We sell learning toys online, and parents keep asking for a first coding robot: a small floor robot for children from three up who can't read yet. The child enters moves on the robot itself, lays a path of cards, or uses a phone over Bluetooth. It should have a friendly face that shows moods, talk and sing, and notice a box or wall ahead. Our cards are fixed: 2 mm thick, a printed dot code, laid 125 mm from middle to middle. It reads them as it drives over them. One step should take no more than 1.5 s and be within 5 mm, and a quarter turn within 3 degrees. Wood, tile and table tops only. Plan on 50,000 a year.

It has to fit our carton insert, 150 x 150 x 90 mm, and weigh under 400 g. I want 3 hours of play and an overnight charge from the USB Micro-B lead we already pack. Parcels get thrown, and returns in this trade are mostly "something snapped" or "it stopped driving". So: an 850 mm drop onto a hard floor, 100 N from a hand leaning on the top or on a main button, 70 N on the face or the on/off button, and a 90 N pull on anything that sticks out. Children will hold the wheels while it runs, shove it along switched off, and put half a kilo of toys on its back; it should still drive on the flat with that. It must pass EN 71 and EN IEC 62115.

The factory is an ordinary toy plant: die casting, blow and injection moulding, rubber and silicone presses, stamping, sewing, pad printing, board assembly and final packing. Outside suppliers cover turned and headed metal, springs, motors, cells, magnets, wire and fasteners.

## Design

**What the cards and the children ask**

- A card step is 125 mm. A wheel of 20 mm radius rolls 2π × 20 = 125.7 mm a turn, so one step is about one turn.
- Cards are 2 mm thick. The belly stands 3 mm off the floor; the lowest fixed points, the front skids and the caster's collar, stand at 2.5.
- The robot must turn on a card, so it needs to turn on the spot.
- Climbing a card's edge with all 330 g on the two wheels takes 1.62 N × √(2 × 20 × 2 − 2²) = 14 mN m a wheel.
- With 500 g on its back it weighs 8.1 N. At a rolling resistance of a tenth it needs 0.8 N of push.
- A hand that holds a wheel can put 30 N on its rim, far more than driving needs. The gear train has to survive it.

**Layout: a round body on two wheels and a ball**

| Choice | Taken | Alternative | Why it loses |
|---|---|---|---|
| Running gear | two driven wheels, ball caster | four driven wheels | tyres scrub in every turn on the spot, which spoils the angle |
| Motor place | in line across the rear, 39.4 mm behind the axle | on the axle line | 34 g leaves the rear, so the centre of mass moves 34 × 39.4 / 330 = 4 mm forward, off the caster and toward the skids |
| Reduction | four spur stages | worm | a worm does not run backward, so a shoved robot would skid on locked tyres |
| Forced wheel | slip clutch | stronger teeth | 30 N at the rim puts 30 × 20 / 9.5 = 63 N on the last tooth, about 170 MPa |
| Antennae | soft | hard ABS | a hard stalk is the first thing to snap in a drop |

The body is a dome 132 mm across, split level 28 mm above the floor. An oval face is set into its front and leans back 19°, toward a child who looks down. Motors sit behind the axle, which puts weight on the caster. The skids catch a forward tip.

**Drive: what a wheel needs and gets**

A 130-size motor on one lithium cell gives about 0.43 mN m at 6,200 rpm and 2.2 mN m at stall. The stages 11:26, 10:35, 10:34 and 10:38 make 107:1. With two thirds passed on, a wheel gets 0.43 × 107 × 0.67 = 31 mN m at work and about 0.16 N m at stall, against the 14 needed. Speed is 6,200 / 107 = 58 rpm, or 0.12 m/s.

The first two stages are module 0.4 and the last two 0.5. They alternate between two planes, so the case is 10.1 mm thick. Acetal runs on nylon in the first three stages. The last pair is glass-filled nylon, because a held wheel loads it most. Gears turn on 1.5 mm steel pins, the 3 mm axle in plain acetal bores.

In the clutch a spring presses the axle gear's grooves onto twelve ridges of a disc fast on the axle. At 15.7 N, 55° ramps, friction 0.12 and a radius of 6 mm it lets go at 15.7 × 1.87 × 6 = 0.18 N m. That is above stall and holds the last teeth to 0.18 / 0.0095 = 19 N.

A magnet on each motor shaft gives two edges a turn: 214 a wheel turn, 0.6 mm each. One edge between the wheels turns the body 0.6 / 87 rad = 0.4°.

**Keys that a hand can lean on**

The switches sit on a flat board 15 to 26 mm under the dome's skin, so each single key stands on a cross-shaped stem. Its four legs straddle the 6 mm switch, which closes at 0.25 mm. After 0.45 mm the legs land on the board and the hand's force bypasses the switch. At their feet the legs measure 1.48 × 1.2 mm: 100 / 7.1 = 14 MPa. The four directions share one rocking pad on four feet, so opposite directions cannot close together.

**Face and senses**

Two fields of 25 green lamps shine through a black mask behind a smoked visor, visible to about 50° off the face's normal. An infrared pair looks ahead through the visor and one looks out of each cheek at 45°. The card reader looks through the floor, 39 mm ahead of the axle.

**Pieces, materials, processes**

At 50,000 a year the plastic pieces justify moulds.

| Pieces | Material | Process and what it asks |
|---|---|---|
| Upper and lower shell | ABS, 2.2 mm | injection moulded; slides for the face opening and the cheek ports |
| Bezel, middle and side keys, pad | ABS | injection moulded, gated where hidden |
| Visor, power key, centre key | PC | injection moulded; passes light |
| Mask, sensor sleeves | black ABS | injection moulded |
| Carrier, cell cover, wheels | ABS | injection moulded; the carrier's arms lean 3° for the shut-off |
| Gear case and cover, pinion, second gear, clutch disc, caster cup | acetal | injection moulded, 0.7 mm inside corners in the case |
| First gear | PA6 | injection moulded |
| Third gear, axle gear | PA6-GF30 | injection moulded; free on pin or axle, never pressed on |
| Antennae; tyres | silicone; natural rubber | pressed in moulds |
| Axles; clutch springs | C10C steel; spring steel | cold headed and knurled; coiled |
| Four kinds of board (five boards) | FR4 | etched, placed, reflowed |

Bought: motors, magnets, 1,500 mAh protected pouch cell, 36 mm speaker, card reader, infrared pairs, switches, gear pins, 12 mm steel ball, washers, speaker gasket, tape and 37 thread-forming screws.

**Leads, assembly, service**

Each lead ends in a keyed plug on the main board. The face's has six cores and the keys' seven, so they cannot be swapped. Both are 160 mm long: the dome lies upturned beside the base while they are plugged in.

Each drive is built and greased as a closed unit. Both drop into saddles in the lower shell, and one carrier clamps them and the speaker. Cell, cover and main board follow. In the dome, the antennae enter through the open face, which then closes their holes; keys and key board follow. Four screws from below close the body. The cell is reached by lifting the dome, the main board (six screws) and its cover (two).

**Check against the brief**

The model that follows still lacks the higher ride that the cards need, a rim or recess that keeps loads off the keys, thicker legs under the arrows, a support for the key board, and signs on the keys, all named below. They must be worked out before release.

- Size 150 × 150 × 90: met, about 130 × 132 × 80.5 over the antennae.
- Under 400 g: estimated 330 g, to be weighed.
- Step in 1.5 s: not shown for a cell near empty. At 3.7 V it takes 125 / 121 = 1.03 s, which leaves 0.47 s for starting and stopping; the time at the lowest cell voltage must be worked out and tested.
- 5 mm and 3°: resolution suffices; tyre size and gear play are to be tested. The encoder has one channel and cannot tell direction when a child turns the wheel.
- Cards: missed where the ball is still on one card as the skids reach the next; 0.5 mm clearance when level. With the ball on a card and the wheels on the floor, the skids sink 28 × 2 / 51.5 = 1.1 mm and can touch the next card, as 2.5 − 1.1 = 1.4 mm is less than its 2. Higher skids alone don't cure it: 36 mm ahead of the axle the belly sinks 36 × 2 / 51.5 = 1.4 mm, from 3.1 to 1.7. The whole body must ride more than 2 − 1.4 = 0.6 mm higher on its wheels and ball. To be worked out are the seats of drives and ball in the shell, and the height from which the reader, then further from the dots, still reads them; to be tested. The small caster ball needs more push at the edge than the wheels do; to be tested. Carpet would drag on the belly.
- 500 g on the flat: missed if the load comes down on the keys. They close at 1.6 N, so its 4.9 N can press the left one, which stops the motors. The robot's software must therefore count a press once, as the key goes down, and then ignore that key until it is let go, which isn't in the model yet: the robot would stop at once under a finger and could be started again with a toy resting there. A toy that lands or shifts would still count as a press, so a rim or recess that keeps loads off the keys must be worked out before release; to be tested. The push itself suffices, 0.8 N needed against 2 × 31 / 20 = 3.1 N, with the load over or behind the axle; further forward it rests on the skids.
- 3 hours: the cell allows 1,500 / 3 = 500 mA on average; to be tested.
- Overnight charge: 1,500 / 280 = 5.4 h plus the taper, met.
- Micro-B lead: met, a 12 mm window for a 10.6 mm plug body.
- 100 N on top: to be tested. It pushes a wheel up and tries to roll its gear case inward against the carrier.
- 100 N on buttons: to be tested. The key board spans 57 mm between its rear posts and bends. A direction arrow has only two legs, 100 / 2.8 = 36 MPa, close to ABS's yield. The arrows need thicker legs and the board a support between those posts, both still to be drawn.
- 70 N on face and power key: both to be tested. The key's legs see 10 MPa, but the key board overhangs its front posts there; how far it bends is to be calculated.
- 90 N pull: the stalk sees 90 / 25.5 = 3.5 MPa, about half of what silicone bears; grip of the foot to be tested, as is a pull on the wheels and tyres.
- Held wheels: a wheel that is only held stalls its motor, which is switched off when its pulses cease. One that is twisted slips the clutch, set only about 12 % above stall at 3.7 V, so grease and spring spread matter; the lowest torque at which it can slip has to be worked out, and the spring set by it; to be tested. A full cell's 4.2 V would lift stall to 0.16 × 4.2 / 3.7 = 0.18 N m, where the clutch slips and the pulses go on, so the software must hold the motors to 3.7 V, which the model doesn't show yet: it has to read the cell's voltage and pulse the bridge, on for 3.7 / 4.2 = 88 % of the time with a full cell.
- Shoving it switched off: the train runs backward and the bridge leaves the motors open; to be tested.
- Keys, cards, phone, moods and voice: nine switches, a card reader, a processor (one with Bluetooth is still to be chosen), 50 lamps and a speaker serve them; to be tested with the software. Signs on the keys, for children who can't read, are still missing from the model.
- Noticing obstacles, 850 mm drop, EN 71 and EN IEC 62115: to be tested.
- 50,000 a year: the processes chosen suit it, but mould cavities, cycle times and assembly hours are still to be worked out.

design.py (build123d, millimetres) builds the pieces and their assembly, and ends with product, the parts list, where each made piece names the folder of its shop programs. Its other words: bodies: what moves as one, the first standing still; joins: how the copies of a body hold; joints: a tree, each at 0 in the pose drawn; flexible: thin and springy; stops: copies that meet at the end of a range; couples: gears, screws, belts and cables; followers: pushed along until they touch; rolls: how it runs on the floor; springs: their two ends; cables: drawn only; order: each copy with the way it comes from, and how far; show: about six seconds of the product at work; along: threaded on before the wire is fixed; yearly: how many are made in a year; spec: the ratings, loads, sizes and flows of such a product; turn: leaves its place by turning; drives: what moves each axis. Part 1 of 2:

FILE: design.py
"""A two-wheeled coding robot for children. The face looks along -x; its left flank is -y."""

import functools
import math

from build123d import *


# Body: a solid of revolution in two shells
BODY_R = 66
SEAM_Z = 28
DOME_H = 45
DOME_N = 2.14  # fullness of the dome; 2 is an ellipse
BELLY_Z = 3  # ground clearance
BELLY_R = 30  # flat part of the underside
BELLY_N = 3.2
WALL, RIB_T = 2.2, 1.2
SEAM_DRAFT = 1.5
SEAM_GAP = 0.4
LIP_R, LIP_T, LIP_Z, LIP_PLAY = 64.6, 1.2, 30, 0.2  # lap joint
DRAFT = 0.7
SHUT_OFF = 3  # lean of the edges along which one half of a mould shuts on the other
GATE_FLAT = 0.5  # a flat on the rims of mask and clutch disc makes room for the gate's vestige
CORNER_R, KEY_CORNER_R = 0.7, 0.5  # inside corners of the gear cases and the carrier, and under the keys
EDGE_BLEND = 0.5  # of the dome, round the face and the keys
SKID_AT, SKID_TURN, SKID_R, SKID_BLEND = (-32, 40.3), 20, 5, 3  # a drop whose tail points to the wheel
SKID_NOSE, SKID_TAIL = 8, 20
SKID_Z = 2.5  # skids and the caster's collar pass over a card of 2
PORT_D, PORT_AT = 7, (-47, 37.4, 9)
PORT_TURN = 45  # the two ports watch the corners; the sensor behind the visor watches the lane between them
PORT_SEAT, PORT_BACK = -12.5, -14  # from the port's mouth
PORT_WIRE_D = 6  # passes the sensor's 5 x 2.8 JST SH plug
SENSOR_D, SENSOR_L, LENS_X, LENS_D, GLUE_GAP = 5, 3.6, 1.3, 1.4, 0.1
SLEEVE_L, SLEEVE_BORE, SLEEVE_CHIN, SLEEVE_NOSE = 12, 4.4, 5.4, 60
SLEEVE_WALL, SLEEVE_SILL = 1, 0.8  # a wall parts emitter and receiver, and a sill ends their field 8 degrees under the level

# Face: x runs across it, y up it and z out of it
FACE_LEAN = 19
FACE = Plane((-54.2, 0, 37.6), (0, -1, 0), (-math.cos(math.radians(FACE_LEAN)), 0, math.sin(math.radians(FACE_LEAN))))
VISOR_A, VISOR_B, VISOR_BULGE, VISOR_T = 35, 24.5, 5, 1.6
BEZEL_A, BEZEL_B, BEZEL_SINK, BEZEL_T = 38.2, 27.5, 0.5, 2
FACE_GAP = 0.15
FACE_DRAFT = 1
CREST = [(1.7, 46), (2.1, 41.8), (3.6, 38.2), (6.4, 34.4), (10.6, 30.4), (16, 26.4)]  # half width, height
CREST_TIP_X, SLOT_TIP_X, SLOT_TIP_W = -16.5, -15.1, 3.4
CREST_REST = (-18.5, 67)  # front and underside of the ledge under the crest's tip
LEDGE_FRONT, LEDGE_BACK = -2.8, -4.6
GATE_LUG_X, GATE_LUG_Z, GATE_LUG_T, GATE_LUG_W = 38, -9, 1.8, 3  # the bezel is gated on a lug behind its rim, whose end stands free inside the shell
WINDOW = (51.4, 28, -0.3)  # width, height and middle of the opening in the ledge
CATCH_X, CATCH_W, CATCH_T, CATCH_BARB = 15, 4.8, 1.15, 0.75  # the visor's four tabs bend 0.6 over 9.4, a strain of 1.1%
CATCH_SEAT, CATCH_PLAY, CATCH_END = -11.8, 0.2, -14.2  # their barbs hook behind ribs of the bezel
CATCH_TIP_W = 3.9  # the tabs narrow toward their barbs
EYE_X, EYE_Y, LAMP_PITCH, LAMP_COUNT, LAMP_HOLE, LAMP_MOUTH = 17.5, 5.5, 3, 5, 2, 2.7
EYE_T, EYE_FLARE = 1, 50  # each eye is a shallow tray with flared holes: every lamp shows to 52 degrees off the face's normal
MASK_T, MASK_BACK = 1.2, -4.2  # its back clears the lamps' solder
MASK_SCREWS = [(-14, -10), (14, -10), (0, 10.5)]
# An infrared emitter and a receiver on the face board look ahead through the visor, each in a hood of the mask:
# 33 degrees to each side, and from 10 under the level upward
LOOKOUT_X, LOOKOUT_Y, HOOD, HOOD_Y, HOOD_T = 4.5, -9.5, (8, 5.5), -10.2, 1
FACE_BOARD = (54, 31, -0.5, 1.2)  # width, height, middle, thickness
TAB_AT, TAB_W, TAB_Z, TAB_T = (-42, 31.7), 5.4, 41, 2.4  # the bezel's screw tabs

# Antennae: x, z, half thickness and half width from the root to the tip
ANTENNA = [(-43.6, 52, 3.3, 2.8), (-43.6, 57, 3.3, 2.8), (-43.8, 61.5, 3.1, 2.8), (-44.7, 66.5, 2.9, 2.8), (-46.8, 71.3, 3.1, 3.2),
           (-50.4, 74.8, 3.9, 4.2), (-54.8, 76, 4.4, 4.9), (-58.8, 75.6, 3.8, 4.7)]
ANTENNA_TIP = 5  # length of the rounded end
ANTENNA_Y, ANTENNA_Z, ANTENNA_LEAN = 25.3, 56, 15  # the root's middle at the skin
# The root widens into a foot that bears under the shell, and a washer squeezes its eye round a boss.
# The foot is nowhere weaker than the stalk, in which a pull of 90 N gives 3.5 MPa, half of what silicone bears
FOOT_X, FOOT_Z, FOOT_T, FOOT_D, FOOT_SQUEEZE = -36, 52.2, 5, 10.6, 0.6
FOOT_Y, FOOT_W, FOOT_TOP = 24.7, 8.4, FOOT_Z + FOOT_SQUEEZE + FOOT_T
WASHER = (2.7, 8, 0.8)

# Keys
KEY_GAP, KEY_RISE, KEY_T, KEY_SKIRT = 0.25, 0.8, 1.8, 1.3
FLANGE_W, FLANGE_T = 1, 1.2
KEY_PLAY = 0.45  # each key rests on its switch with its flange this far below its stop, so that none is held down
MIDDLE_KEY = (-4.3, 7.6, 10.1, 2.6)  # x of the middle, half length, half width, fullness
SIDE_KEY = [(3, 13.4), (7.6, 15.5), (11.3, 21.5), (10.6, 27.3), (7, 31.2), (2.8, 32.8), (-2.6, 29.2), (-5.8, 23.8), (-5.6, 18.4), (-2.2, 14.8)]
PAD = (27.2, 20.7, 28, 1.7)
PAD_R, PAD_Z, PAD_TILT = 77, 71.8, 14  # its crown: radius, height on its axis, lean to the rear
PAD_T, PAD_PIVOT_Z = 2, 62
DISH_R, DISH_Z = 200, 68.8
CENTRE_KEY = (PAD[0], 11.2, 12.6, 2)
CENTRE_R, CENTRE_Z = 90, 70.6
POWER_KEY = (-37, 5.3, 5.4, 2)
POWER_RISE = 0.2
# A key's stem is a cross of two webs. Their four legs straddle the switch, which guides them, and land on the board
STEM_W, STEM_T, STEM_PLAY, STEM_LEAD = 10, 1.2, 0.1, 0.3
USB_WINDOW = (12, 38.6, 29.2)  # width, top and sill, for the 10.6 x 8.5 body of a USB Micro-B plug
BAFFLE_X, BAFFLE_Z = 59.8, 36.2  # shuts the window above the socket

# Key board and switches
KEY_BOARD_Z, BOARD_T = 45.4, 1.6
SWITCH_W, SWITCH_H, SWITCH_BODY, SWITCH_BUTTON, SWITCH_TRAVEL = 6, 5, 3.5, 3.5, 0.25
KEY_TRAVEL = 0.45  # until the legs land; the switch's silicone button takes up what is left after it has closed
STEM_Z = KEY_BOARD_Z + BOARD_T + SWITCH_H
POWER_SWITCH, MIDDLE_SWITCH, SIDE_SWITCH, CENTRE_SWITCH = (POWER_KEY[0], 0), (MIDDLE_KEY[0], 0), (2.5, 23), (PAD[0], 0)
PAD_REACH = (17.5, 23)
PAD_WEB = 5  # the front and rear stems run into the pad's skirt
PAD_FOOT, PAD_FOOT_D, PAD_SINK = (7, 13.3), 2.2, 0.12  # the pad rocks on four feet, which land before a level press closes a switch
PAD_PLAY = 0.7  # its flange lies this far below the shell, so that the far side can rise while a direction is pressed past its switch's closing
PAD_FEET = [(PAD[0] + i * PAD_FOOT[0], k * PAD_FOOT[1]) for i in (-1, 1) for k in (-1, 1)]
PAD_TILT_BY, PAD_LEAN_BY = (round(math.degrees(SWITCH_TRAVEL / reach), 2) for reach in PAD_REACH)
PAD_SWITCHES = [(PAD[0] - PAD_REACH[0], 0), (PAD[0] + PAD_REACH[0], 0), (PAD[0], -PAD_REACH[1]), (PAD[0], PAD_REACH[1])]
KEY_POSTS = [(x, s * y) for x, y in ((-29.5, 11), (-13, 15), (40, 28.5)) for s in (-1, 1)]

# Thread-forming screws: diameter, pilot, clearance hole, boss
SMALL = (2, 1.6, 2.3, 4.4)
LARGE = (2.6, 2.1, 2.9, 5.2)
SHELL_SCREWS = [(-27, -24.5, 44), (-27, 24.5, 44), (25, -47, 38), (25, 47, 38)]  # x, y and where boss and well meet
WELL_D, WELL_T, WELL_FLOOR, PILOT_L = 5.6, 1.3, 2, 7

# Drives: x runs from the axle to the motor, z from the motor's seat out to the wheel
AXLE_X, WHEEL_R, TRACK, TYRE_W = -4, 20, 87, 6.4
STEP = 125  # from card to card
SEAT_Y = 29.5  # leaves 1.8 between the rear ends of the two motor shafts
WHEEL_Z = TRACK / 2 - SEAT_Y
STAGES = [(0.5, 10, 38), (0.5, 10, 34), (0.4, 10, 35), (0.4, 11, 26)]  # module, pinion, wheel, from the axle back
SHIFT, BACKLASH, ROOT_R = 0.3, 0.1, 0.3  # shift and root radius in modules
SHAFTS = [sum(m * (a + b) / 2 for m, a, b in STAGES[:k]) for k in range(5)]
CASE_T, CASE_H, COVER_T = 1.6, 8.6, 1.5
CASE_R, CASE_FLAT, CASE_END = 12.2, 24, (41.8, 9.4)
CASE_SCREWS = [-13, 46.6]
DOWELS, DOWEL_D, DOWEL_L, DOWEL_PLAY, DOWEL_TAPER = [(7, 10), (33, -8.7)], 1.8, 2.2, 0.14, 3  # tapered; they locate the cover on the case within 0.07
TONGUES, TONGUE_W, TONGUE_H = [2, 21], 4, 1.6
GEAR_PLAY, GEAR_HUB, GEAR_FACE, PINION_L = 0.15, 0.25, 2.8, 3.2
GEAR_L = CASE_H - CASE_T - 2 * GEAR_PLAY
PIN_D, PIN_L, PIN_Z, PIN_BOSS = 1.5, 10, 0.4, 2.8  # each pin is captive between a shoulder in the case and a blind boss on the cover
AXLE_D, AXLE_END_D, AXLE_FROM, AXLE_STEP, BUSH_D, HUB_L = 3, 2.5, -2.5, 13, 6, 4.9
# A rolled straight knurl keeps the plain size as its mean, and its crests, 0.05 a side above that, cut their own grooves.
# What stretches a hub for good is PRESS: 1% in the pinion, less in the others; none of them is glass-filled.
PRESS = 0.02
# Slip clutch: the axle gear is free on the axle, and a spring presses its grooves onto the ridges of a disc that is fast on it.
# Its 13.5 N (15.7 as the gear lifts), at a radius of 6 on greased ramps that rise 55 degrees from the disc's face (friction 0.12),
# let go at 0.18 N m either way: above the motor's stall, at 19 N or 50 to 70 MPa on the last teeth.
COLLAR_Z, COLLAR_D, COLLAR_T = 1.15, 5.6, 0.6
SPRING_WIRE, SPRING_D, SPRING_COILS, SPRING_FREE, SPRING_L = 0.6, 5.5, 2, 6.3, 3.9
AXLE_GEAR_Z, AXLE_GEAR_FACE, AXLE_GEAR_WEB = 5.4, 3, 1.5
CLUTCH_R, CLUTCH_T, CLUTCH_L, CLUTCH_GAP = 7.2, 1.4, 3.4, 0.1
CLUTCH_Z = AXLE_GEAR_Z + AXLE_GEAR_WEB + CLUTCH_GAP
RIDGE_COUNT, RIDGE_FROM, RIDGE_H, RIDGE_TOP, RIDGE_RAMP = 12, 5.1, 0.5, 0.6, 55
RIM_R, RIM_T, RIM_RIB = 17.2, 1.5, (0.8, 1.6)
TYRE_GRIP, LUG_COUNT, LUG_W = 0.3, 8, 3  # the tyre is stretched on, and its lugs lie in notches of the rim's rib
WHEEL_OPENING = 31.5
MOTOR_D, MOTOR_FLATS, MOTOR_L, MOTOR_BOSS, MOTOR_SHAFT, MOTOR_SHAFT_L = 20.1, 15.1, 25, 6.15, 2, 9.4
MOTOR_SHAFT_ALL = 38  # the shaft of a 130 motor stands 1.3 out of its rear boss
MOTOR_TAIL, MOTOR_TAB, MOTOR_PLAY, CRADLE_L = (9.9, 2.3), 6.6, 0.25, 12
MAGNET = (6, 2.5, 5.9)  # diameter, thickness, place on the shaft
ENCODER_BOARD = (33.5, 49.5, 11, 1)  # from, to, width, thickness

# What stands on the floor of the lower shell
SPEAKER_X, SPEAKER_Z, SPEAKER_D, SPEAKER_RIM = -2, 6.2, 36, 2.4
GASKET_T = 1.5  # squeezed by a third between the floor and the speaker's rim
GRILLE_COUNT, GRILLE_PITCH, GRILLE_W = 7, 4, 2
READER_X, READER_NOSE, READER_EAR, READER_Z, READER_H = -43, 7, 9.5, 11, 9
BALL_X, BALL_D, CUP_Z, CUP_T, CUP_RIM = 47.5, 12, 11.9, 1.2, 2.5
CUP_EAR, CUP_EAR_W, CUP_EAR_T, CUP_PLAY = 11.4, 6, 3, 0.04
CARRIER_Z, CARRIER_T = 14, 1.6
CARRIER_X, CARRIER_Y, POST_Y = (-22, 22.5), 25.6, 22.6
ARM_X, FLANGE_X, FLANGE_Y = (0.5, 21.5), -8, 37
ARM_Y = SEAT_Y - CORNER_R - CARRIER_T  # the arms' inside at the top: the corner under each flange clears the gear case
CARRIER_SCREWS = [(x, y) for x in (-12, 10) for y in (-POST_Y, POST_Y)]
CELL_X, CELL, TAPE_T = -6.5, (51.5, 34, 8), 0.5
LID_X, LID_Z = 2.5, 25.2
MAIN_BOARD_Z = 31
BOARD_POSTS = [(x, y) for x in (-18.5, 17.5) for y in (-POST_Y, POST_Y)]
USB_POSTS = [(55.5, -8.5), (55.5, 8.5)]
MAIN_OUTLINE = [(-29.5, 12), (-22, 12), (-22, 25.8), (21, 25.8), (21, 21.5), (44, 21.5), (59, 13), (62.4, 5.5)]  # one half, front to rear
MOTOR_SLOT = (AXLE_X + SHAFTS[4], 18, 5)  # lets the motor leads up through the main board
KEY_OUTLINE = [(-42.6, 7), (-33, 15.5), (-17, 19.5), (-4, 30), (38, 33), (44.5, 32), (50, 8)]
SOCKETS = {"face": (-12, -14), "keys": (-11, 14), "left sensor": (-9, -21.5), "right sensor": (-9, 21.5), "reader": (1, -21.5), "speaker": (0, 21.5),
           "cell": (26.5, -16), "left motor": (35.4, -8), "right motor": (35.4, 8), "left encoder": (37, -17), "right encoder": (37, 17)}
KEY_SOCKET, FACE_SOCKET, ENCODER_SOCKET = (-21, 0), (0, -11), 38.4
SOCKET_H, POWER_SOCKET_H, CORE_D = 2.9, 5.7, 0.6


def tan(degrees):
    return math.tan(math.radians(degrees))


def both_sides(x, y):
    return [(x, -y), (x, y)]


def grown(points, by, closed=True):
    """Points of an anticlockwise outline, moved outward."""
    out = []
    for k, (x, y) in enumerate(points):
        a, b = (points[k - 1], points[(k + 1) % len(points)]) if closed else (points[max(k - 1, 0)], points[min(k + 1, len(points) - 1)])
        run = math.dist(a, b)
        out.append((x + by * (b[1] - a[1]) / run, y - by * (b[0] - a[0]) / run))
    return out


def meridian(upper, offset):
    """The body's outline as (radius, height), from the seam to the crown or to the flat of the belly."""
    start, high, n = (0, DOME_H, DOME_N) if upper else (BELLY_R, BELLY_Z - SEAM_Z, BELLY_N)

    def point(turn):
        reach = (abs(math.cos(turn)) ** n + abs(math.sin(turn)) ** n) ** (-1 / n)
        rise = high * reach * math.sin(turn)
        return start + (BODY_R - start - abs(rise) * tan(SEAM_DRAFT)) * reach * math.cos(turn), SEAM_Z + rise

    turns = [k * math.pi / 20 for k in range(1, 10)]
    middle = [grown([point(t + d) for d in (-0.01, 0, 0.01)], offset if upper else -offset, False)[1] for t in turns]
    return [(BODY_R + offset, SEAM_Z), *middle, (start, SEAM_Z + high + (offset if upper else -offset))]


def flank(upper, offset):
    return Edge.make_spline([Vector(-r, 0, z) for r, z in meridian(upper, offset)], [Vector(tan(SEAM_DRAFT), 0, 1 if upper else -1).normalized(), Vector(1, 0, 0)])


def lines(*points):
    """Straight edges through points given as (radius, height)."""
    return [Edge.make_line((-a[0], 0, a[1]), (-b[0], 0, b[1])) for a, b in zip(points, points[1:])]


@functools.cache
def skin(offset=0.0):
    """The whole body, larger or smaller by offset."""
    low, top = BELLY_Z - offset, SEAM_Z + DOME_H + offset
    return Solid.revolve(Face(Wire([flank(True, offset), *lines((0, top), (0, low), (BELLY_R, low)), flank(False, offset)])), 360, Axis.Z)


def skin_z(x, y, offset=0.0, upper=True):
    """Height of the dome, or of the belly, over a point of the floor."""
    r, rows = math.hypot(x, y), meridian(upper, offset)
    return next((b[1] + (a[1] - b[1]) * (r - b[0]) / (a[0] - b[0]) for a, b in zip(rows, rows[1:]) if r >= b[0]), rows[-1][1])


def block(x0, x1, y0, y1, z0, z1):
    return Solid.make_box(abs(x1 - x0), abs(y1 - y0), abs(z1 - z0), Plane((min(x0, x1), min(y0, y1), min(z0, z1))))


def peg(x, y, z0, z1, d, draft=0.0):
    """A round post or core pin that is d across at z0 and widens toward z1 by the draft."""
    base = Plane((x, y, z0), (1, 0, 0), (0, 0, z1 - z0))
    return Solid.make_cone(d / 2, d / 2 + abs(z1 - z0) * tan(draft), abs(z1 - z0), base) if draft else Solid.make_cylinder(d / 2, abs(z1 - z0), base)


def rib(x0, x1, y0, y1, z0, z1, draft=DRAFT):
    """A rib of that plan at z0, which widens toward z1 by the draft."""
    w, d, h = abs(x1 - x0), abs(y1 - y0), abs(z1 - z0)
    more, up = h * tan(draft), math.copysign(1, z1 - z0)
    base = Plane((min(x0, x1), max(y0, y1) if up > 0 else min(y0, y1), z0), (1, 0, 0), (0, -up, 0))
    return Solid.make_wedge(w, h, d, -more, -more, w + more, d + more, Plane(base.origin, base.x_dir, base.z_dir))


def ball(centre, radius, axis=(0, 1, 0)):
    return Solid.make_sphere(radius, Plane(centre, z_dir=axis), -90, 90)


def oval(a, b, z0, z1, draft=0.0):
    """An elliptical prism of half axes a and b at z = 0, which widens with z by the draft."""
    return Solid.make_loft([Wire([Edge.make_ellipse(a + z * tan(draft), b + z * tan(draft), Plane.XY.offset(z))]) for z in (z0, z1)], True)


def key_outline(x, a, b, n, count=24):
    turns = [2 * math.pi * (k + 0.5) / count for k in range(count)]
    reach = [(abs(math.cos(t)) ** n + abs(math.sin(t)) ** n) ** (-1 / n) for t in turns]
    return [(x + a * r * math.cos(t), b * r * math.sin(t)) for t, r in zip(turns, reach)]


def side_outline(side):
    return [(x, side * y) for x, y in SIDE_KEY][::side]


def key_prism(outline, by, draft=DRAFT, z0=42, z1=78):
    """An upright prism round a key's outline, larger by so much at the skin; it widens downward by the draft."""
    level = skin_z(*(sum(p[k] for p in outline) / len(outline) for k in (0, 1)))
    steps = list(range(len(outline) + 1))
    rings = [Edge.make_spline([Vector(x, y, z) for x, y in grown(outline, by + (level - z) * tan(draft))], periodic=True, parameters=steps) for z in (z0, z1)]
    return Solid.make_loft([Wire([ring]) for ring in rings], True)


def face_prism(by, z0=-34, z1=14):
    """The bezel's outline with its crest, drawn along the face's normal, in the face's coordinates."""
    side = [(BEZEL_A * math.sin(t), -BEZEL_B * math.cos(t)) for t in (math.radians(14 * k) for k in range(1, 11))] + CREST[::-1]
    points = [(-x, y) for x, y in side[::-1]] + [(0, -BEZEL_B)] + side
    steps = [sum(math.dist(a, b) for a, b in zip(points[:k], points[1:k + 1])) for k in range(len(points))]
    rings = []
    for z in (z0, z1):
        curve = Edge.make_spline([Vector(x, y, z) for x, y in grown(points, by + z * tan(FACE_DRAFT), False)], parameters=steps)
        rings.append(Wire([curve, Edge.make_line(curve @ 1, curve @ 0)]))
    return Solid.make_loft(rings, True)


def on_face(shape):
    """A shape of the body's frame, in the face's coordinates."""
    return shape.moved(FACE.location.inverse())


def antenna_plane(side):
    return Plane((0, side * ANTENNA_Y, ANTENNA_Z), (1, 0, 0), (0, -1, side * tan(ANTENNA_LEAN)))


def antenna_room(side, gap):
    """The way that an antenna's root takes into the shell."""
    x, _, thick, wide = ANTENNA[1]
    y = side * (ANTENNA_Y + 0.4)
    with BuildPart() as room:
        with BuildSketch(Plane.XY.offset(FOOT_Z - 3)):
            with Locations((x + thick + gap - 7, y)):
                SlotOverall(14, 2 * (wide + gap + 0.4))
        extrude(amount=14, taper=DRAFT)
    return room.part


def port_plane(side):
    """z points out of a front port, y upward."""
    out = Vector(-math.cos(math.radians(PORT_TURN)), side * math.sin(math.radians(PORT_TURN)), 0)
    return Plane((PORT_AT[0], side * PORT_AT[1], PORT_AT[2]), Vector(0, 0, 1).cross(out), out)


def key_holes():
    return [key_prism(outline, KEY_GAP) for outline in (key_outline(*MIDDLE_KEY), side_outline(-1), side_outline(1), key_outline(*PAD))]


def face_opening(by=0.0):
    return (FACE.location * face_prism(by)) & block(-90, SLOT_TIP_X - SLOT_TIP_W / 2, -50, 50, 0, 90)


def slot_tip(by=0.0):
    """The upright, rounded end of the crest's slot."""
    with BuildPart() as tip:
        with BuildSketch(Plane.XY.offset(60)):
            with Locations((SLOT_TIP_X - 5, 0)):
                SlotOverall(10 + 2 * by, SLOT_TIP_W + 2 * by)
        extrude(amount=20)
    return tip.part


def tab_slope(lift=0.0):
    """All that lies under the slanted joint between the bezel's tabs and their bosses."""
    lean = math.radians(FACE_LEAN + FACE_DRAFT)
    return Plane((TAB_AT[0], 0, TAB_Z + TAB_T + lift), (0, 1, 0), (math.sin(lean), 0, math.cos(lean))).location * block(-45, 45, -12, 12, -12, 0)


def dome_edges(shell):
    """Where the dome's skin meets its openings."""
    return [edge for edge in shell.faces().sort_by(SortBy.AREA)[-1].edges() if (edge @ 0.5).Z > LIP_Z and abs((edge @ 0.4).Y) > 0.01]


def make_upper_shell():
    hanging = [(x, y, z, LARGE) for x, y, z in SHELL_SCREWS] + [(x, y, KEY_BOARD_Z + BOARD_T, LARGE) for x, y in KEY_POSTS]
    hanging += [(x, y, FOOT_Z + FOOT_SQUEEZE, SMALL) for x, y in both_sides(FOOT_X, ANTENNA_Y)]
    with BuildPart() as room:
        add(skin(-WALL))
        add([peg(x, y, z, 80, screw[3], DRAFT) for x, y, z, screw in hanging], mode=Mode.SUBTRACT)
        add([peg(x, y, TAB_Z, 70, SMALL[3], DRAFT) - tab_slope() for x, y in both_sides(*TAB_AT)], mode=Mode.SUBTRACT)
        gussets = [(x + 1.5, x + 5, y, FOOT_TOP) for x, y in both_sides(FOOT_X, ANTENNA_Y)] + [(x + 1.5, x + 6.5, y, TAB_Z + TAB_T + 0.6) for x, y in both_sides(*TAB_AT)]
        add([rib(x0, x1, y - RIB_T / 2, y + RIB_T / 2, z, 80) for x0, x1, y, z in gussets], mode=Mode.SUBTRACT)
        add([rib(FOOT_X - RIB_T / 2, FOOT_X + RIB_T / 2, s * (ANTENNA_Y - 1.5), s * (ANTENNA_Y - 5), FOOT_TOP, 80) for s in (-1, 1)], mode=Mode.SUBTRACT)
        add(rib(CREST_REST[0], SLOT_TIP_X + RIB_T, -SLOT_TIP_W / 2 - RIB_T, SLOT_TIP_W / 2 + RIB_T, CREST_REST[1], 80), mode=Mode.SUBTRACT)
        add(rib(BAFFLE_X, BAFFLE_X + RIB_T, -8, 8, BAFFLE_Z, 50), mode=Mode.SUBTRACT)
        add(peg(0, 0, SEAM_Z - 1, LIP_Z, 2 * (LIP_R + LIP_PLAY)))  # rebate of the lap joint
    with BuildPart() as shell:
        add(skin())
        split(bisect_by=Plane.XY.offset(SEAM_Z + SEAM_GAP / 2))
        add(key_holes(), mode=Mode.SUBTRACT)
        add([cut - skin(-BEZEL_SINK - BEZEL_T - 0.1) for cut in (face_opening(), slot_tip())], mode=Mode.SUBTRACT)
        fillet([edge for edge in dome_edges(shell.part) if (edge @ 0.5).X < SLOT_TIP_X], EDGE_BLEND)
        fillet([edge for edge in dome_edges(shell.part) if (edge @ 0.5).X > SLOT_TIP_X + 1], EDGE_BLEND)
        add(room.part, mode=Mode.SUBTRACT)
        add([peg(x, y, z - 0.01, skin_z(x, y, -WALL) - 0.3, screw[1], -0.5) for x, y, z, screw in hanging], mode=Mode.SUBTRACT)
        add([peg(x, y, TAB_Z, skin_z(x, y, -WALL) - 0.5, SMALL[1], -0.5) for x, y in both_sides(*TAB_AT)], mode=Mode.SUBTRACT)
        add([antenna_room(side, KEY_GAP + 0.1) for side in (-1, 1)], mode=Mode.SUBTRACT)
        with BuildSketch(Plane.YZ.offset(BAFFLE_X + RIB_T + 0.3)) as window:
            with Locations((0, USB_WINDOW[1])):
                Trapezoid(USB_WINDOW[0] + 0.8, 14, 88, align=(Align.CENTER, Align.MAX))
            fillet(window.vertices().group_by(Axis.Y)[-1], 2)
        extrude(amount=10, mode=Mode.SUBTRACT)
    return shell.part


def skid(side, offset=0.0):
    """A drop of revolution, lying level."""
    r, nose, tail = SKID_R + offset, SKID_NOSE + offset, SKID_TAIL + 2 * offset
    rows = ((-nose, 0.2 * r, (0.3, 0, 1)), (-0.6 * nose, 0.8 * r, (0.6 * nose, 0, 0.45 * r)), (0, r, (1, 0, 0)), (0.6 * tail, 0.66 * r, (tail, 0, -r)), (tail, 0.1 * r, (1, 0, -1)))
    outline = Edge.make_spline([Vector(x, 0, z) for x, z, _ in rows], [Vector(way).normalized() for *_, way in rows])
    drop = Solid.revolve(Face(Wire([outline, *lines((-tail, 0.1 * r), (-tail, 0), (nose, 0), (nose, 0.2 * r))])), 360, Axis.X)
    return Pos(SKID_AT[0], side * SKID_AT[1], SKID_Z + SKID_R) * Rot(0, 0, side * SKID_TURN) * drop


def well(x, y, z, more=0.0):
    return peg(x, y, z - WELL_FLOOR + more, -1, WELL_D + 2 * more, DRAFT)


def make_lower_shell():
    """It lies turned, with its two ports along -x and -y."""
    axle_z, rim = WHEEL_R, SEAM_Z - SEAM_GAP / 2
    saddle_z = axle_z - CASE_R
    posts = [(x, y, CARRIER_Z, LARGE) for x, y in CARRIER_SCREWS] + [(x, y, MAIN_BOARD_Z, LARGE) for x, y in USB_POSTS]
    posts += [(x, y, READER_Z, SMALL) for x, y in both_sides(READER_X, READER_EAR)] + [(x, y, CUP_Z, SMALL) for x, y in both_sides(BALL_X, CUP_EAR)]
    with BuildPart() as fittings:
        add([peg(x, y, z, 0, screw[3], DRAFT) for x, y, z, screw in posts])
        add([peg(x, y, z, 0, WELL_D + 2 * WELL_T, DRAFT) for x, y, z in SHELL_SCREWS])
        x, half = AXLE_X + SHAFTS[4], SEAT_Y - MOTOR_L - MOTOR_TAIL[1] - MOTOR_PLAY
        add([rib(x - w, x + w, -v, v, axle_z - MOTOR_SHAFT, 0) for w, v in ((3.5, RIB_T / 2), (RIB_T / 2, half))])  # backs both motors, under their shafts
        add(peg(BALL_X, 0, BALL_D / 2 + CUP_RIM - 0.1, 0, BALL_D + 3.6))
        add(peg(SPEAKER_X, 0, SPEAKER_Z + 1.8, 0, SPEAKER_D + 3))
        add(peg(SPEAKER_X, 0, 0, 12, SPEAKER_D + 0.4), mode=Mode.SUBTRACT)
        for side in (-1, 1):
            for u in TONGUES:  # sockets and saddles of the gear cases
                x, half = AXLE_X + u, TONGUE_W / 2 + 0.1
                add(block(x - half - 1.3, x + half + 1.3, side * (SEAT_Y - 1.4), side * (SEAT_Y + CASE_T + 1.4), 0, saddle_z))
                add(block(x - 0.7, x + 0.7, side * (SEAT_Y + CASE_T + 1), side * (SEAT_Y + CASE_H - 1), 0, saddle_z))
                add(block(x - half, x + half, side * (SEAT_Y - 0.1), side * (SEAT_Y + CASE_T + 0.1), 0, saddle_z), mode=Mode.SUBTRACT)
            with BuildSketch(port_plane(side).offset(PORT_BACK)) as tunnel:  # housing of a front sensor
                with Locations((0, PORT_D / 2 + 1.4)):
                    Trapezoid(PORT_D + 3.4, 15, 89, align=(Align.CENTER, Align.MAX))
                fillet(tunnel.vertices().group_by(Axis.Y)[-1], PORT_D / 2 + 1)
            extrude(amount=20)
    with BuildPart() as room:
        add(skin(-WALL))
        add([skid(side, -WALL) for side in (-1, 1)])
        add(fittings.part, mode=Mode.SUBTRACT)
        add([peg(x, y, z, skin_z(x, y, -WALL, False) + 0.1, screw[1], -0.5) for x, y, z, screw in posts])
    with BuildPart() as shell:
        add(skin())
        split(bisect_by=Plane.XY.offset(rim), keep=Keep.BOTTOM)
        add([skid(side) for side in (-1, 1)])
        fillet(shell.edges(Select.NEW), SKID_BLEND)
        add(peg(BALL_X, 0, SKID_Z, BALL_D / 2, BALL_D + 1.3, 25))  # collar of the caster
        add(peg(0, 0, rim - 1, LIP_Z - LIP_PLAY, 2 * LIP_R))
        add(peg(0, 0, rim - 0.5, LIP_Z + 1, 2 * (LIP_R - LIP_T)), mode=Mode.SUBTRACT)
        add(block(LIP_R - 3, BODY_R, -USB_WINDOW[0] / 2, USB_WINDOW[0] / 2, USB_WINDOW[2], LIP_Z), mode=Mode.SUBTRACT)
        add([post & block(-70, 70, -70, 70, rim - 2, 50) for post in fittings.solids() if post.bounding_box().max.Z > rim])
        add(room.part & block(-70, 70, -70, 70, 0, LIP_Z + 2), mode=Mode.SUBTRACT)
        add(FACE.location * oval(BEZEL_A, BEZEL_B, LEDGE_BACK - FACE_GAP, 14, FACE_DRAFT), mode=Mode.SUBTRACT)
        add([well(*at) for at in SHELL_SCREWS], mode=Mode.SUBTRACT)
        add([peg(x, y, z + 1, z - WELL_FLOOR - 1, LARGE[2]) for x, y, z in SHELL_SCREWS], mode=Mode.SUBTRACT)
        for side in (-1, 1):
            add(port_plane(side).location * peg(0, 0, PORT_SEAT, 7, PORT_D, 0.5), mode=Mode.SUBTRACT)
            add(port_plane(side).location * peg(0, 0, PORT_BACK - 0.01, PORT_SEAT + 1, PORT_WIRE_D), mode=Mode.SUBTRACT)
        with BuildSketch():  # wheel openings
            with Locations(*both_sides(AXLE_X, TRACK / 2)):
                RectangleRounded(WHEEL_OPENING, TYRE_W + 1.6, 1)
        extrude(amount=9, taper=-DRAFT, mode=Mode.SUBTRACT)
        with BuildSketch():  # speaker grille and reader window
            for k in range(GRILLE_COUNT):
                y = (k - GRILLE_COUNT // 2) * GRILLE_PITCH
                with Locations((SPEAKER_X, y)):
                    SlotOverall(2 * math.sqrt((SPEAKER_D / 2 - SPEAKER_RIM - 1.2) ** 2 - y * y), GRILLE_W)
            with Locations((READER_X, 0)):
                Circle(READER_NOSE / 2 + 0.15)
        extrude(amount=7, mode=Mode.SUBTRACT)
        add(ball((BALL_X, 0, BALL_D / 2), BALL_D / 2 + 0.2, (0, 0, 1)), mode=Mode.SUBTRACT)
        add(peg(BALL_X, 0, BALL_D / 2 - 0.3, BALL_D, BALL_D + 0.5), mode=Mode.SUBTRACT)
        add(peg(BALL_X, 0, 0, BALL_D / 2, BALL_D - 1.2), mode=Mode.SUBTRACT)
    with BuildPart() as turned:
        add(shell.part.rotate(Axis.Z, PORT_TURN))
    return turned.part


def catch_zones(wide, draft=DRAFT):
    return [rib(s * CATCH_X - wide / 2, s * CATCH_X + wide / 2, -30, 30, CATCH_END - 0.5, 0, draft) for s in (-1, 1)]


def power_hole(by, top=8):
    x, a, b, _ = POWER_KEY
    return Plane((x, 0, 64), (0, 1, 0), (0, 0, 1)).location * oval(b + by, a + by, -9, top, 0.5)


def tab_hole(side, down, more=0.0):
    """The slot that lets an upright screw through a tab of the leaning bezel, in the face's coordinates."""
    middle = FACE.to_local_coords(Vector(TAB_AT[0], side * TAB_AT[1], TAB_Z + TAB_T / 2))
    with BuildPart() as hole:
        with BuildSketch(Plane(middle + Vector(0, TAB_T, 0), (0, 0, 1), (0, -1, 0))):
            SlotCenterToCenter(TAB_T * tan(FACE_LEAN) - 0.1, SMALL[2] - 0.1 + 2 * more)
        extrude(amount=TAB_T + down)
    return hole.part


def eye_fields(more):
    """The floors of the two eye trays, larger by so much."""
    side = LAMP_COUNT * LAMP_PITCH + 2 * more
    with BuildSketch() as fields:
        with Locations((-EYE_X, EYE_Y), (EYE_X, EYE_Y)):
            RectangleRounded(side, side, LAMP_PITCH / 2 + more)
    return fields.sketch


def make_bezel():
    """In the face's coordinates."""
    with BuildPart() as hollow:
        add(on_face(skin(-BEZEL_SINK - BEZEL_T)))
        add(block(-50, 50, -40, 18, -40, LEDGE_BACK))
        split(bisect_by=Plane.XY.offset(LEDGE_BACK), keep=Keep.BOTTOM)
    with BuildPart() as tabs:
        for x, y in both_sides(*TAB_AT):
            add(rib(x - 9, x + TAB_W / 2, y - TAB_W / 2, y + TAB_W / 2, TAB_Z, TAB_Z + 8, 0) & tab_slope())
    with BuildPart() as bezel:
        add(face_prism(-FACE_GAP))
        add(on_face(skin(-BEZEL_SINK)), mode=Mode.INTERSECT)
        add(hollow.part, mode=Mode.SUBTRACT)
        add(on_face(block(CREST_TIP_X, 20, -10, 10, 55, 80)), mode=Mode.SUBTRACT)
        for s in (-1, 1):
            x = s * TAB_AT[1]
            add(on_face(tabs.part) & rib(x - TAB_W / 2 + 0.2, x + TAB_W / 2 - 0.2, -5, 20, -15, LEDGE_BACK + 0.5))
        add([tab_hole(side, 3) for side in (-1, 1)], mode=Mode.SUBTRACT)
        for z, inset in ((GATE_LUG_Z, 0), (LEDGE_BACK + 0.5, 0.15)):
            with BuildSketch(Plane.XY.offset(z)):
                with Locations((GATE_LUG_X - GATE_LUG_T / 2 - inset, 0)):
                    Rectangle(GATE_LUG_T, GATE_LUG_W + inset)
        loft(ruled=True)
        add(oval(VISOR_A + FACE_GAP + 0.05, VISOR_B + FACE_GAP + 0.05, LEDGE_FRONT, 14, FACE_DRAFT), mode=Mode.SUBTRACT)
        with BuildSketch(Plane.XY.offset(LEDGE_BACK)):
            with Locations((0, WINDOW[2])):
                RectangleRounded(WINDOW[0], WINDOW[1], 3)
            add(eye_fields(EYE_T / 2 + (LEDGE_FRONT - MASK_BACK) * tan(EYE_FLARE) + 0.2))
        extrude(amount=3, mode=Mode.SUBTRACT)
        ring = oval(VISOR_A + 1.8, VISOR_B + 1.8, CATCH_SEAT, LEDGE_BACK + 0.5, DRAFT) - oval(VISOR_A - 1, VISOR_B - 1, CATCH_END, 0)
        add([ring & zone for zone in catch_zones(CATCH_W)])
        slot = oval(VISOR_A + FACE_GAP, VISOR_B + FACE_GAP, CATCH_END, LEDGE_FRONT + 0.01, -DRAFT) - oval(VISOR_A - 2, VISOR_B - 2, CATCH_END - 1, 0)
        add([slot & zone for zone in catch_zones(CATCH_W + 0.6)], mode=Mode.SUBTRACT)
        add(on_face(power_hole(KEY_GAP)), mode=Mode.SUBTRACT)
        floor = oval(VISOR_A + 1.6, VISOR_B + 1.6, -16, 4, FACE_DRAFT)
        add([on_face(antenna_notch(side)) - floor for side in (-1, 1)], mode=Mode.SUBTRACT)
    return bezel.part


def antenna_notch(side):
    x, _, thick, wide = ANTENNA[1]
    with BuildPart() as notch:
        with BuildSketch(Plane.XY.offset(FOOT_Z - 3)):
            with Locations((x - thick - KEY_GAP + 7, side * (ANTENNA_Y + 0.2))):
                SlotOverall(14, 2 * (wide + KEY_GAP + 0.3))
        extrude(amount=14)
    return notch.part


def visor_dome(inset):
    """The ellipsoid that the visor's front is part of, smaller by inset."""
    b = (VISOR_B ** 2 + VISOR_BULGE ** 2) / (2 * VISOR_BULGE)
    half = Edge.make_ellipse(b * VISOR_A / VISOR_B - inset, b - inset, Plane((0, 0, VISOR_BULGE - b), (1, 0, 0), (0, 1, 0)), 0, 180)
    return Solid.revolve(Face(Wire([half, Edge.make_line(half @ 1, half @ 0)])), 360, Axis((0, 0, VISOR_BULGE - b), (1, 0, 0)))


def make_visor():
    """In the face's coordinates."""
    a, b = VISOR_A, VISOR_B
    with BuildPart() as catches:
        add(oval(a, b, CATCH_SEAT - 0.5, LEDGE_FRONT + 0.5, -FACE_DRAFT / 2))
        top = CATCH_SEAT - CATCH_PLAY
        add(Solid.make_loft([Wire([Edge.make_ellipse(a + out, b + out, Plane.XY.offset(z))]) for z, out in ((CATCH_END, 0), (top - 0.4, CATCH_BARB), (top, CATCH_BARB))], True))
        add(oval(a - CATCH_T, b - CATCH_T, CATCH_END - 1, 0, -DRAFT), mode=Mode.SUBTRACT)
        add(Compound(catch_zones(CATCH_TIP_W, SHUT_OFF)), mode=Mode.INTERSECT)
    with BuildPart() as visor:
        add(oval(a, b, LEDGE_FRONT, 9, -FACE_DRAFT / 2))
        add(visor_dome(0), mode=Mode.INTERSECT)
        add(oval(a - VISOR_T, b - VISOR_T, LEDGE_FRONT - 1, 8, -FACE_DRAFT) & visor_dome(VISOR_T), mode=Mode.SUBTRACT)
        add(catches.part)
    return visor.part


def lamps():
    """Places of the eye lamps in the face's coordinates, eye by eye and row by row."""
    steps = [(k - LAMP_COUNT // 2) * LAMP_PITCH for k in range(LAMP_COUNT)]
    return [(s * EYE_X + x, EYE_Y + y) for s in (-1, 1) for y in steps for x in steps]


def hood(x0, x1, more, draft):
    """A prism round the lookout's field, which widens from the mask's plate both ways by the draft."""
    y0, y1, middle = HOOD_Y - HOOD[1] / 2 - more, HOOD_Y + HOOD[1] / 2 + more, LEDGE_FRONT + MASK_T / 2
    return [rib(x0 - more, x1 + more, y0, y1, middle, z, draft) for z in (MASK_BACK, VISOR_BULGE)]


def make_mask():
    """In the face's coordinates."""
    floor, front = MASK_BACK + EYE_T, LEDGE_FRONT + MASK_T
    near, far = LOOKOUT_X - HOOD[0] / 2, LOOKOUT_X + HOOD[0] / 2
    with BuildPart() as mask:
        with BuildSketch(Plane.XY.offset(LEDGE_FRONT)):
            rim = VISOR_A - VISOR_T - 0.2
            Ellipse(rim, VISOR_B - VISOR_T - 0.2)
            split(bisect_by=Plane.YZ.offset(rim - GATE_FLAT), keep=Keep.BOTTOM)
        extrude(amount=MASK_T)
        extrude(Pos(0, 0, MASK_BACK) * eye_fields(EYE_T / 2), LEDGE_FRONT - MASK_BACK, dir=(0, 0, 1), taper=-EYE_FLARE)
        extrude(Pos(0, 0, floor) * eye_fields(0), front - floor, dir=(0, 0, 1), taper=-EYE_FLARE, mode=Mode.SUBTRACT)
        add([half & visor_dome(VISOR_T + 0.25) for half in hood(-far, far, HOOD_T + 0.1, -DRAFT)])
        add([half for s in (-1, 1) for half in hood(*sorted((s * near, s * far)), -0.05, DRAFT)], mode=Mode.SUBTRACT)
        with BuildSketch(Plane.XY.offset(LEDGE_FRONT)):
            with Locations(*MASK_SCREWS):
                Circle(SMALL[3] / 2)
        extrude(amount=LEDGE_BACK - LEDGE_FRONT)
        add([peg(x, y, 1.3, LEDGE_FRONT + 0.5, SMALL[3] - 0.4, DRAFT) for x, y in MASK_SCREWS])
        add([peg(x, y, LEDGE_BACK, 0.7, SMALL[1]) for x, y in MASK_SCREWS], mode=Mode.SUBTRACT)
        add([peg(x, y, MASK_BACK, floor, LAMP_HOLE, math.degrees(math.atan2(LAMP_MOUTH - LAMP_HOLE, 2 * EYE_T))) for x, y in lamps()], mode=Mode.SUBTRACT)
    return mask.part


def antenna(side):
    plane, stretch = antenna_plane(side), 1 / math.cos(math.radians(ANTENNA_LEAN))
    spots = [plane.from_local_coords((x, (z - ANTENNA_Z) * stretch)) for x, z, _, _ in ANTENNA]
    path = Edge.make_spline(spots, parameters=list(range(len(spots))))
    ways = [path.tangent_at(spot) for spot in spots]
    rows = [(spot, way, thick, wide) for spot, way, (_, _, thick, wide) in zip(spots, ways, ANTENNA)]
    end, way, thick, wide = rows[-1]
    rows += [(end + way * ANTENNA_TIP * math.sqrt(1 - f * f), way, thick * f, wide * f) for f in (0.85, 0.62, 0.36, 0.1)]
    rings = []
    for spot, way, thick, wide in rows:
        across = way.cross(plane.z_dir)
        turns = [2 * math.pi * k / 12 for k in range(12)]
        rings.append(Wire([Edge.make_spline([spot - across * thick * math.cos(t) + plane.z_dir * wide * math.sin(t) for t in turns], periodic=True, parameters=list(range(13)))]))
    with BuildPart() as foot:
        with BuildSketch(Plane.XY.offset(FOOT_Z)):
            with Locations(((ANTENNA[0][0] + FOOT_X) / 2, side * FOOT_Y)):
                SlotCenterToCenter(FOOT_X - ANTENNA[0][0], FOOT_W)
            with Locations((FOOT_X, side * ANTENNA_Y)):
                Circle(FOOT_D / 2)
                Circle(SMALL[3] / 2 + 0.1, mode=Mode.SUBTRACT)
        extrude(amount=FOOT_TOP - FOOT_Z)
        add(skin(-WALL - 0.05), mode=Mode.INTERSECT)
    with BuildPart() as part:
        add(Solid.make_loft(rings))
        split(bisect_by=Plane.XY.offset(FOOT_Z + 0.8))
        add(foot.part)
        add(FACE.location * oval(VISOR_A + 1.7, VISOR_B + 1.7, LEDGE_BACK - 0.1, 4, FACE_DRAFT), mode=Mode.SUBTRACT)  # hooks behind the bezel
    return part.part


def make_left_antenna():
    return antenna(-1)


def make_right_antenna():
    with BuildPart() as part:
        add(mirror(antenna(-1), Plane.XZ, mode=Mode.PRIVATE))
    return part.part


def stem(x, y, wide=(STEM_W, STEM_W), play=STEM_PLAY):
    """Two crossed webs, so wide along x and y, with a notch for the switch."""
    foot, half = KEY_BOARD_Z + BOARD_T + KEY_TRAVEL, SWITCH_W / 2 + play
    mouth = half + (STEM_Z - foot - 1) * tan(2)
    with BuildPart() as cross:
        add([rib(x - a / 2, x + a / 2, y - b / 2, y + b / 2, foot, 80, 0.5) for a, b in ((wide[0], STEM_T), (STEM_T, wide[1]))])
        fillet([e for e in cross.edges() if math.dist((x, y), ((e @ 0.5).X, (e @ 0.5).Y)) < STEM_T], KEY_CORNER_R)
        add(rib(x - half, x + half, y - half, y + half, STEM_Z, foot, 2), mode=Mode.SUBTRACT)
        add(rib(x - mouth, x + mouth, y - mouth, y + mouth, foot + 1, foot, math.degrees(math.atan(STEM_LEAD))), mode=Mode.SUBTRACT)
    return cross.part

def pad_stems():
    """A narrow cross over each switch, whose two legs stand clear of it as the pad rocks, and the four feet."""
    foot = KEY_BOARD_Z + BOARD_T + PAD_SINK
    crosses = [stem(x, y, (PAD_WEB, STEM_W) if y == 0 else (STEM_W, SWITCH_BUTTON), 0.4) for x, y in PAD_SWITCHES]
    return crosses + [peg(x, y, foot + 0.5, 80, PAD_FOOT_D, 0.5) + peg(x, y, foot, foot + 0.5, PAD_FOOT_D - 1, 45) for x, y in PAD_FEET]


def cap(outline, top, roof, under, bottom, stems, round_by, coved=False):
    """A hollow key: outline, the solids that bound its top, its roof inside, the top of its flange and its bottom, and its stems. coved: the roof blends into skirt and stem."""
    with BuildPart() as hollow:
        add(key_prism(outline, -KEY_SKIRT, z0=41))
        add(roof, mode=Mode.INTERSECT)
        add(stems, mode=Mode.SUBTRACT)
        if coved:
            fillet([e for e in hollow.edges() if e.bounding_box().min.Z > STEM_Z + 1], KEY_CORNER_R)
    with BuildPart() as flange:
        add(key_prism(outline, FLANGE_W))
        add(under, mode=Mode.INTERSECT)
    with BuildPart() as key:
        add(key_prism(outline, 0))
        add(top, mode=Mode.INTERSECT)
        wall = max(key.faces(), key=lambda f: f.bounding_box().size.Z)
        fillet([e for e in wall.edges() if e.bounding_box().min.Z > 44], round_by)
        add(flange.part)
        add(bottom - stems, mode=Mode.SUBTRACT)
        add(hollow.part, mode=Mode.SUBTRACT)
    return key.part


def function_key(outline, at):
    return cap(outline, skin(KEY_RISE), skin(KEY_RISE - KEY_T), skin(-WALL - KEY_PLAY), skin(-WALL - KEY_PLAY - FLANGE_T), [stem(*at)], 0.6, coved=True)


def make_middle_key():
    return function_key(key_outline(*MIDDLE_KEY), MIDDLE_SWITCH)


def make_left_key():
    return function_key(side_outline(-1), both_sides(*SIDE_SWITCH)[0])


def make_right_key():
    with BuildPart() as key:
        add(mirror(make_left_key(), Plane.XZ, mode=Mode.PRIVATE))
    return key.part


def pad_ball(z, radius):
    """A sphere on the pad's axis that passes through height z at the pad's middle: hollow seen from above if the radius is positive."""
    normal = Vector(tan(PAD_TILT), 0, 1).normalized()
    return ball(Vector(PAD[0], 0, z) + normal * radius, abs(radius), (0, 1, 0))


def under_dish(depth):
    """All that lies deeper than that under the pad's dish."""
    return block(-5, 70, -40, 40, 35, 76) - pad_ball(DISH_Z - depth, DISH_R + depth)


def make_pad():
    with BuildPart() as pad:
        add(cap(key_outline(*PAD), pad_ball(PAD_Z, -PAD_R), pad_ball(PAD_Z - PAD_T, PAD_T - PAD_R) & under_dish(PAD_T),
                skin(-WALL - PAD_PLAY), skin(-WALL - PAD_PLAY - FLANGE_T), pad_stems(), 0.9))
        add(pad_ball(DISH_Z, DISH_R), mode=Mode.SUBTRACT)
        add(key_prism(key_outline(*CENTRE_KEY), KEY_GAP, z0=55), mode=Mode.SUBTRACT)
    return pad.part


def make_centre_key():
    return cap(key_outline(*CENTRE_KEY), pad_ball(CENTRE_Z, -CENTRE_R), pad_ball(CENTRE_Z - KEY_T, KEY_T - CENTRE_R), under_dish(PAD_T + KEY_PLAY), under_dish(PAD_T + KEY_PLAY + FLANGE_T), [stem(*CENTRE_SWITCH)], 0.6, coved=True)


def make_power_key():
    under = -BEZEL_SINK - BEZEL_T - KEY_PLAY
    with BuildPart() as key:
        add(cap(key_outline(*POWER_KEY), skin(POWER_RISE), skin(POWER_RISE - KEY_T), skin(under) & block(POWER_KEY[0] - 2, 0, -20, 20, 40, 80), skin(under - FLANGE_T), [stem(*POWER_SWITCH)], 0.5))
    return key.part


def make_sleeve():
    """Black tube in a front port, with a way each for emitter and receiver; z points out of the port and the nose follows the cheek."""
    r = PORT_D / 2
    with BuildPart() as sleeve:
        add(peg(0, 0, 0, SLEEVE_L, PORT_D - GLUE_GAP, 0.5))
        add(peg(0, 0, SENSOR_L + 0.1, 0, SENSOR_D + GLUE_GAP), mode=Mode.SUBTRACT)
        for s in (-1, 1):
            add(peg(0, 0, SENSOR_L, SLEEVE_L, SLEEVE_BORE, 0.5) & rib(s * (SLEEVE_WALL / 2 + 0.05), s * r, -SLEEVE_SILL, r, SENSOR_L, SLEEVE_L, 0.5), mode=Mode.SUBTRACT)
        split(bisect_by=Plane((0, -r, SLEEVE_CHIN), z_dir=(0, -tan(SLEEVE_NOSE), 1)), keep=Keep.BOTTOM)
    return sleeve.part


def gear_outline(module, teeth, pinion):
    """Involute teeth of 20 degrees. A wheel has a tooth toward +x, a pinion a gap toward -x."""
    shift, pitch, angle = (SHIFT if pinion else -SHIFT), module * teeth / 2, math.radians(20)
    base, root, tip = pitch * math.cos(angle), pitch + module * (shift - 1.25), pitch + module * (shift + (0.9 if pinion else 1))
    thick = module * (math.pi / 2 + 2 * shift * math.tan(angle)) - (0 if pinion else BACKLASH)
    involute = lambda a: math.tan(a) - a
    half = lambda r: thick / (2 * pitch) + involute(angle) - involute(math.acos(min(base / r, 1)))
    radii = [root, (max(root, base) + tip) / 2, tip]
    at = lambda r, a: Vector(r * math.cos(a), r * math.sin(a), 0)
    step, edges = 2 * math.pi / teeth, []
    for k in range(teeth):
        mid = k * step + (math.pi + step / 2 if pinion else 0)
        up, down = [at(r, mid - half(r)) for r in radii], [at(r, mid + half(r)) for r in radii[::-1]]
        edges += [Edge.make_three_point_arc(*up), Edge.make_line(up[2], down[0]), Edge.make_three_point_arc(*down), Edge.make_line(down[2], at(root, mid + step - half(root)))]
    outline = Face(Wire(edges))
    return outline.fillet_2d(ROOT_R * module, [v for v in outline.vertices() if math.hypot(v.X, v.Y) < root + 0.01])


def teeth(stage, pinion, z0, z1):
    module, small, large = STAGES[stage]
    return Solid.extrude(gear_outline(module, small if pinion else large, pinion).moved(Pos(0, 0, z0)), (0, 0, z1 - z0))


def bore(d, z0, z1, lead=0.2):
    """A through hole with a lead-in at each end."""
    return Solid.revolve(Face(Wire(lines((0, z0), (d / 2 + lead, z0), (d / 2, z0 + lead), (d / 2, z1 - lead), (d / 2 + lead, z1), (0, z1), (0, z0)))), 360, Axis.Z)


def compound_gear(stage):
    """The wheel of that stage with the pinion of the next toward the axle."""
    with BuildPart() as gear:
        add(peg(0, 0, 0, GEAR_HUB, 3.6))
        add(teeth(stage, False, GEAR_HUB, GEAR_HUB + GEAR_FACE))
        add(teeth(stage - 1, True, GEAR_HUB + GEAR_FACE, GEAR_L))
        add(bore(PIN_D + 0.12, 0, GEAR_L, 0.15), mode=Mode.SUBTRACT)
    return gear.part


def make_first_gear():
    return compound_gear(3)


def make_second_gear():
    return compound_gear(2)


def make_third_gear():
    return compound_gear(1)


def ridges(z, more=0.0):
    """The clutch's radial ridges, hanging from z; more makes them the grooves that they lie in."""
    high, foot = RIDGE_H + more, RIDGE_TOP / 2 + RIDGE_H / tan(RIDGE_RAMP)
    tip = foot - high / tan(RIDGE_RAMP)
    with BuildPart() as ridge:
        with BuildSketch(Plane.YZ.offset(RIDGE_FROM - 2 * more)):
            Polygon((-tip, z - high), (tip, z - high), (foot, z), (-foot, z), align=None)
        extrude(amount=CLUTCH_R - 0.2 - RIDGE_FROM + 3 * more)
    return [Rot(0, 0, 360 * k / RIDGE_COUNT) * ridge.part for k in range(RIDGE_COUNT)]


def make_axle_gear():
    """The spring sits in its underside, and the clutch disc centres it from above."""
    with BuildPart() as gear:
        add(teeth(0, False, 0, AXLE_GEAR_FACE))
        add(peg(0, 0, AXLE_GEAR_WEB, AXLE_GEAR_FACE, 2 * CLUTCH_R + 0.1), mode=Mode.SUBTRACT)
        add(ridges(AXLE_GEAR_WEB + CLUTCH_GAP, CLUTCH_GAP), mode=Mode.SUBTRACT)
        add(peg(0, 0, 0, COLLAR_Z + COLLAR_T + SPRING_L - AXLE_GEAR_Z, SPRING_D + 0.2), mode=Mode.SUBTRACT)
        add(bore(AXLE_D + 0.25, 0, AXLE_GEAR_WEB), mode=Mode.SUBTRACT)  # passes the knurl
    return gear.part


def make_clutch():
    """Its ridges hang under z = 0."""
    with BuildPart() as clutch:
        add(peg(0, 0, 0, CLUTCH_T, 2 * CLUTCH_R))
        chamfer(clutch.edges().group_by(Axis.Z)[0], 0.1)
        add(peg(0, 0, CLUTCH_T, CLUTCH_L, BUSH_D))
        add(ridges(0))
        split(bisect_by=Plane.YZ.offset(CLUTCH_R - GATE_FLAT), keep=Keep.BOTTOM)
        add(bore(AXLE_D - PRESS, 0, CLUTCH_L), mode=Mode.SUBTRACT)
    return clutch.part


def make_clutch_spring():
    with BuildPart() as spring:
        with BuildSketch():
            Circle(SPRING_D / 2)
            Circle(SPRING_D / 2 - SPRING_WIRE, mode=Mode.SUBTRACT)
        extrude(amount=SPRING_L)
    return spring.part


def make_pinion():
    with BuildPart() as pinion:
        add(teeth(3, True, 0, PINION_L))
        add(bore(MOTOR_SHAFT - PRESS, 0, PINION_L, 0.15), mode=Mode.SUBTRACT)
    return pinion.part


def axle_profile():
    """(radius, z) from the inner end to the wheel's end."""
    r, end, last = AXLE_D / 2, AXLE_END_D / 2, AXLE_STEP + 0.2 + HUB_L
    seat, pilot = COLLAR_Z + COLLAR_T, SPRING_D / 2 - SPRING_WIRE - 0.1
    collar = [(r, COLLAR_Z), (COLLAR_D / 2, COLLAR_Z), (COLLAR_D / 2, seat), (pilot, seat), (pilot, seat + 0.5), (r, seat + 1.2)]  # seats and centres the spring
    return [(0, AXLE_FROM), (r - 0.3, AXLE_FROM), (r, AXLE_FROM + 0.3), *collar, (r, AXLE_STEP - 0.4), (end, AXLE_STEP + 0.2), (end, last - 0.3), (end - 0.3, last), (0, last)]


def make_axle():
    """Knurled under the clutch disc and under the wheel; the knurls are rolled on and not drawn"""
    with BuildPart() as axle:
        with BuildSketch(Plane.XZ):
            with BuildLine():
                Polyline(*axle_profile(), close=True)
            make_face()
        revolve(axis=Axis.Z)
    return axle.part


def case_outline(inset=0.0):
    big, (x, small) = CASE_R - inset, CASE_END
    small, turn = small - inset, math.radians(9)
    shoulder = (x + small * math.sin(turn), small * math.cos(turn))
    with BuildSketch() as outline:
        with BuildLine():
            ThreePointArc((0, big), (-big, 0), (0, -big))
            Polyline((0, -big), (CASE_FLAT, -big), (shoulder[0], -shoulder[1]))
            ThreePointArc((shoulder[0], -shoulder[1]), (x + small, 0), shoulder)
            Polyline(shoulder, (CASE_FLAT, big), (0, big))
        make_face()
    return outline.sketch


def motor_outline(more=0.0):
    with BuildSketch() as outline:
        Circle(MOTOR_D / 2 + more)
        Rectangle(2 * MOTOR_D, MOTOR_FLATS + 2 * more, mode=Mode.INTERSECT)
    return outline.sketch


def level_faces(part, z):
    return [face for face in part.faces().filter_by(Plane.XY) if abs(face.center().Z - z) < 0.001]


def floor_edges(part, z, at):
    """The rim of the floor at that level in the pocket round a point."""
    return next(face for face in level_faces(part, z) if face.is_inside((*at, z))).outer_wire().edges()


def root_edges(part, z):
    """Where the walls that stand free on the face at that level meet it."""
    return [edge for face in level_faces(part, z) for wire in face.inner_wires() for edge in wire.edges()]
